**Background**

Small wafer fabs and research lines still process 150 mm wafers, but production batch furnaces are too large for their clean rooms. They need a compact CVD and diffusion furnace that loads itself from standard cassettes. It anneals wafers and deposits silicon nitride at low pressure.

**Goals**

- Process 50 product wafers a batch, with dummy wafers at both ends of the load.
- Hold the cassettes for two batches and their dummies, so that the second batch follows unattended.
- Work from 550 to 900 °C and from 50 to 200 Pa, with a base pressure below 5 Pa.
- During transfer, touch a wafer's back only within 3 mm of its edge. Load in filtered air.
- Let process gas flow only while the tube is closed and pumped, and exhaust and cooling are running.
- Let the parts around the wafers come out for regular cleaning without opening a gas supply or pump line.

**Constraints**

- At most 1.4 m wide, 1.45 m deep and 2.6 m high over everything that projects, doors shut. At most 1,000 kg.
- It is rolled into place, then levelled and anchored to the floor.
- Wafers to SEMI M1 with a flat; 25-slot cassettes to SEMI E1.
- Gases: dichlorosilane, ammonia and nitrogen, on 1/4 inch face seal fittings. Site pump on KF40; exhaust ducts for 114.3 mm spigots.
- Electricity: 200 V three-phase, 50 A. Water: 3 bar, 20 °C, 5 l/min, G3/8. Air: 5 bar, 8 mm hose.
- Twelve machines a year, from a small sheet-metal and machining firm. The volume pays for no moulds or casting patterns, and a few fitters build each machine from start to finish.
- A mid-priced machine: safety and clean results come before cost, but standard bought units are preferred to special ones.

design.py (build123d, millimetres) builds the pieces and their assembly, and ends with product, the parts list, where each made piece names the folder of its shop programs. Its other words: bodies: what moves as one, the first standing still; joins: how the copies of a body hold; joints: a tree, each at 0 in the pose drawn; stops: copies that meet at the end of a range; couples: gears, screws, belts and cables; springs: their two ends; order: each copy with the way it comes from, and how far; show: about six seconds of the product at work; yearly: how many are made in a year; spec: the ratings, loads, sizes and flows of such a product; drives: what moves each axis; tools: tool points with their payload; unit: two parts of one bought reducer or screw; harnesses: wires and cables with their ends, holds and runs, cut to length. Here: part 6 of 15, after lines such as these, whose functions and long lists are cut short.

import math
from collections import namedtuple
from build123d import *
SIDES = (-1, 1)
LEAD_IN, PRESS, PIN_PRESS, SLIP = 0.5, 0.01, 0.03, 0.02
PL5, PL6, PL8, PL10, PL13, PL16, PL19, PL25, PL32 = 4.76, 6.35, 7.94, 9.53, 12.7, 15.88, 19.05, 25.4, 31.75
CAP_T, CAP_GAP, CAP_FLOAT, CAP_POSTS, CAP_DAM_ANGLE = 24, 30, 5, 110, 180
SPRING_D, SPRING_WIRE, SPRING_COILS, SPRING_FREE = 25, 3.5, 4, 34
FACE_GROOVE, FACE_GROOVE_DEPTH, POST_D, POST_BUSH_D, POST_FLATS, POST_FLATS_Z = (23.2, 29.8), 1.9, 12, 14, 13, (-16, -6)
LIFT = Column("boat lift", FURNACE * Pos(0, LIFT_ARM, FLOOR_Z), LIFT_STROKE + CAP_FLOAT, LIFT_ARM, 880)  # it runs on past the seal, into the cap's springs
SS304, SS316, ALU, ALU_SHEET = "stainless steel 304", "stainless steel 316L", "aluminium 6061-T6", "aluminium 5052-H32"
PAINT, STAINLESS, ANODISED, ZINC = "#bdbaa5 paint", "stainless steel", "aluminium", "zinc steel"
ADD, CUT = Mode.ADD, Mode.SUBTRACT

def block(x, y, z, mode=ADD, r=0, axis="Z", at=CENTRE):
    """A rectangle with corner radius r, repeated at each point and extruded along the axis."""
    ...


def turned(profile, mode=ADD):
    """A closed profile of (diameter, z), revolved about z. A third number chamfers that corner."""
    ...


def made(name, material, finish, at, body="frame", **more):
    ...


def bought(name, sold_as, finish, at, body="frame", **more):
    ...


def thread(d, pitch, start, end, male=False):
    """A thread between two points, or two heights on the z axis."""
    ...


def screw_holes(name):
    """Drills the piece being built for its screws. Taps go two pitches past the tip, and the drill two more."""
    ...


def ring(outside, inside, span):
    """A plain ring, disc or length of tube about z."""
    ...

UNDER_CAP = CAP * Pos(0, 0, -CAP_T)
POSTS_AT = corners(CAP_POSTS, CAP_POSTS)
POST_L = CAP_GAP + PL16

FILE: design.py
@made("Cap post", SS304, STAINLESS, [UNDER_CAP * Pos(at) for at in POSTS_AT], "cap", threads=[thread(8, 1.25, 2.65, 10, True)])
def make_cap_post():
    shoulder, guide = CAP_FLOAT - CAP_GAP, POST_D - 0.2  # the play lets the cap level itself
    with BuildPart() as p:
        turned([(0, -POST_L), (guide, -POST_L, LEAD_IN), (guide, shoulder), (16, shoulder), (16, 0), (6.2, 0), (6.2, 2.65), (8, 2.65), (8, 10, 1), (0, 10)])
        for s in SIDES:
            block((s * POST_FLATS / 2, s * 9), 16, POST_FLATS_Z, CUT)
        screw_holes("Cap post")
    return p.part


@bought("Post bush", f"dry-running wrapped bush {POST_D} x {POST_BUSH_D} x 15, PTFE lined", "bronze",
        [UNDER_CAP * Pos(*at, -CAP_GAP - PL16 / 2) for at in POSTS_AT], LIFT.name,
        material="phosphor bronze", grams=5)
def make_post_bush():
    return ring(POST_BUSH_D, POST_D, 15)


@made("Cap spring", "spring steel", "steel", [UNDER_CAP * Pos(*at, -CAP_GAP) for at in POSTS_AT], LIFT.name)
def make_cap_spring():
    return ring(SPRING_D, SPRING_D - 2 * SPRING_WIRE, (0, CAP_GAP))
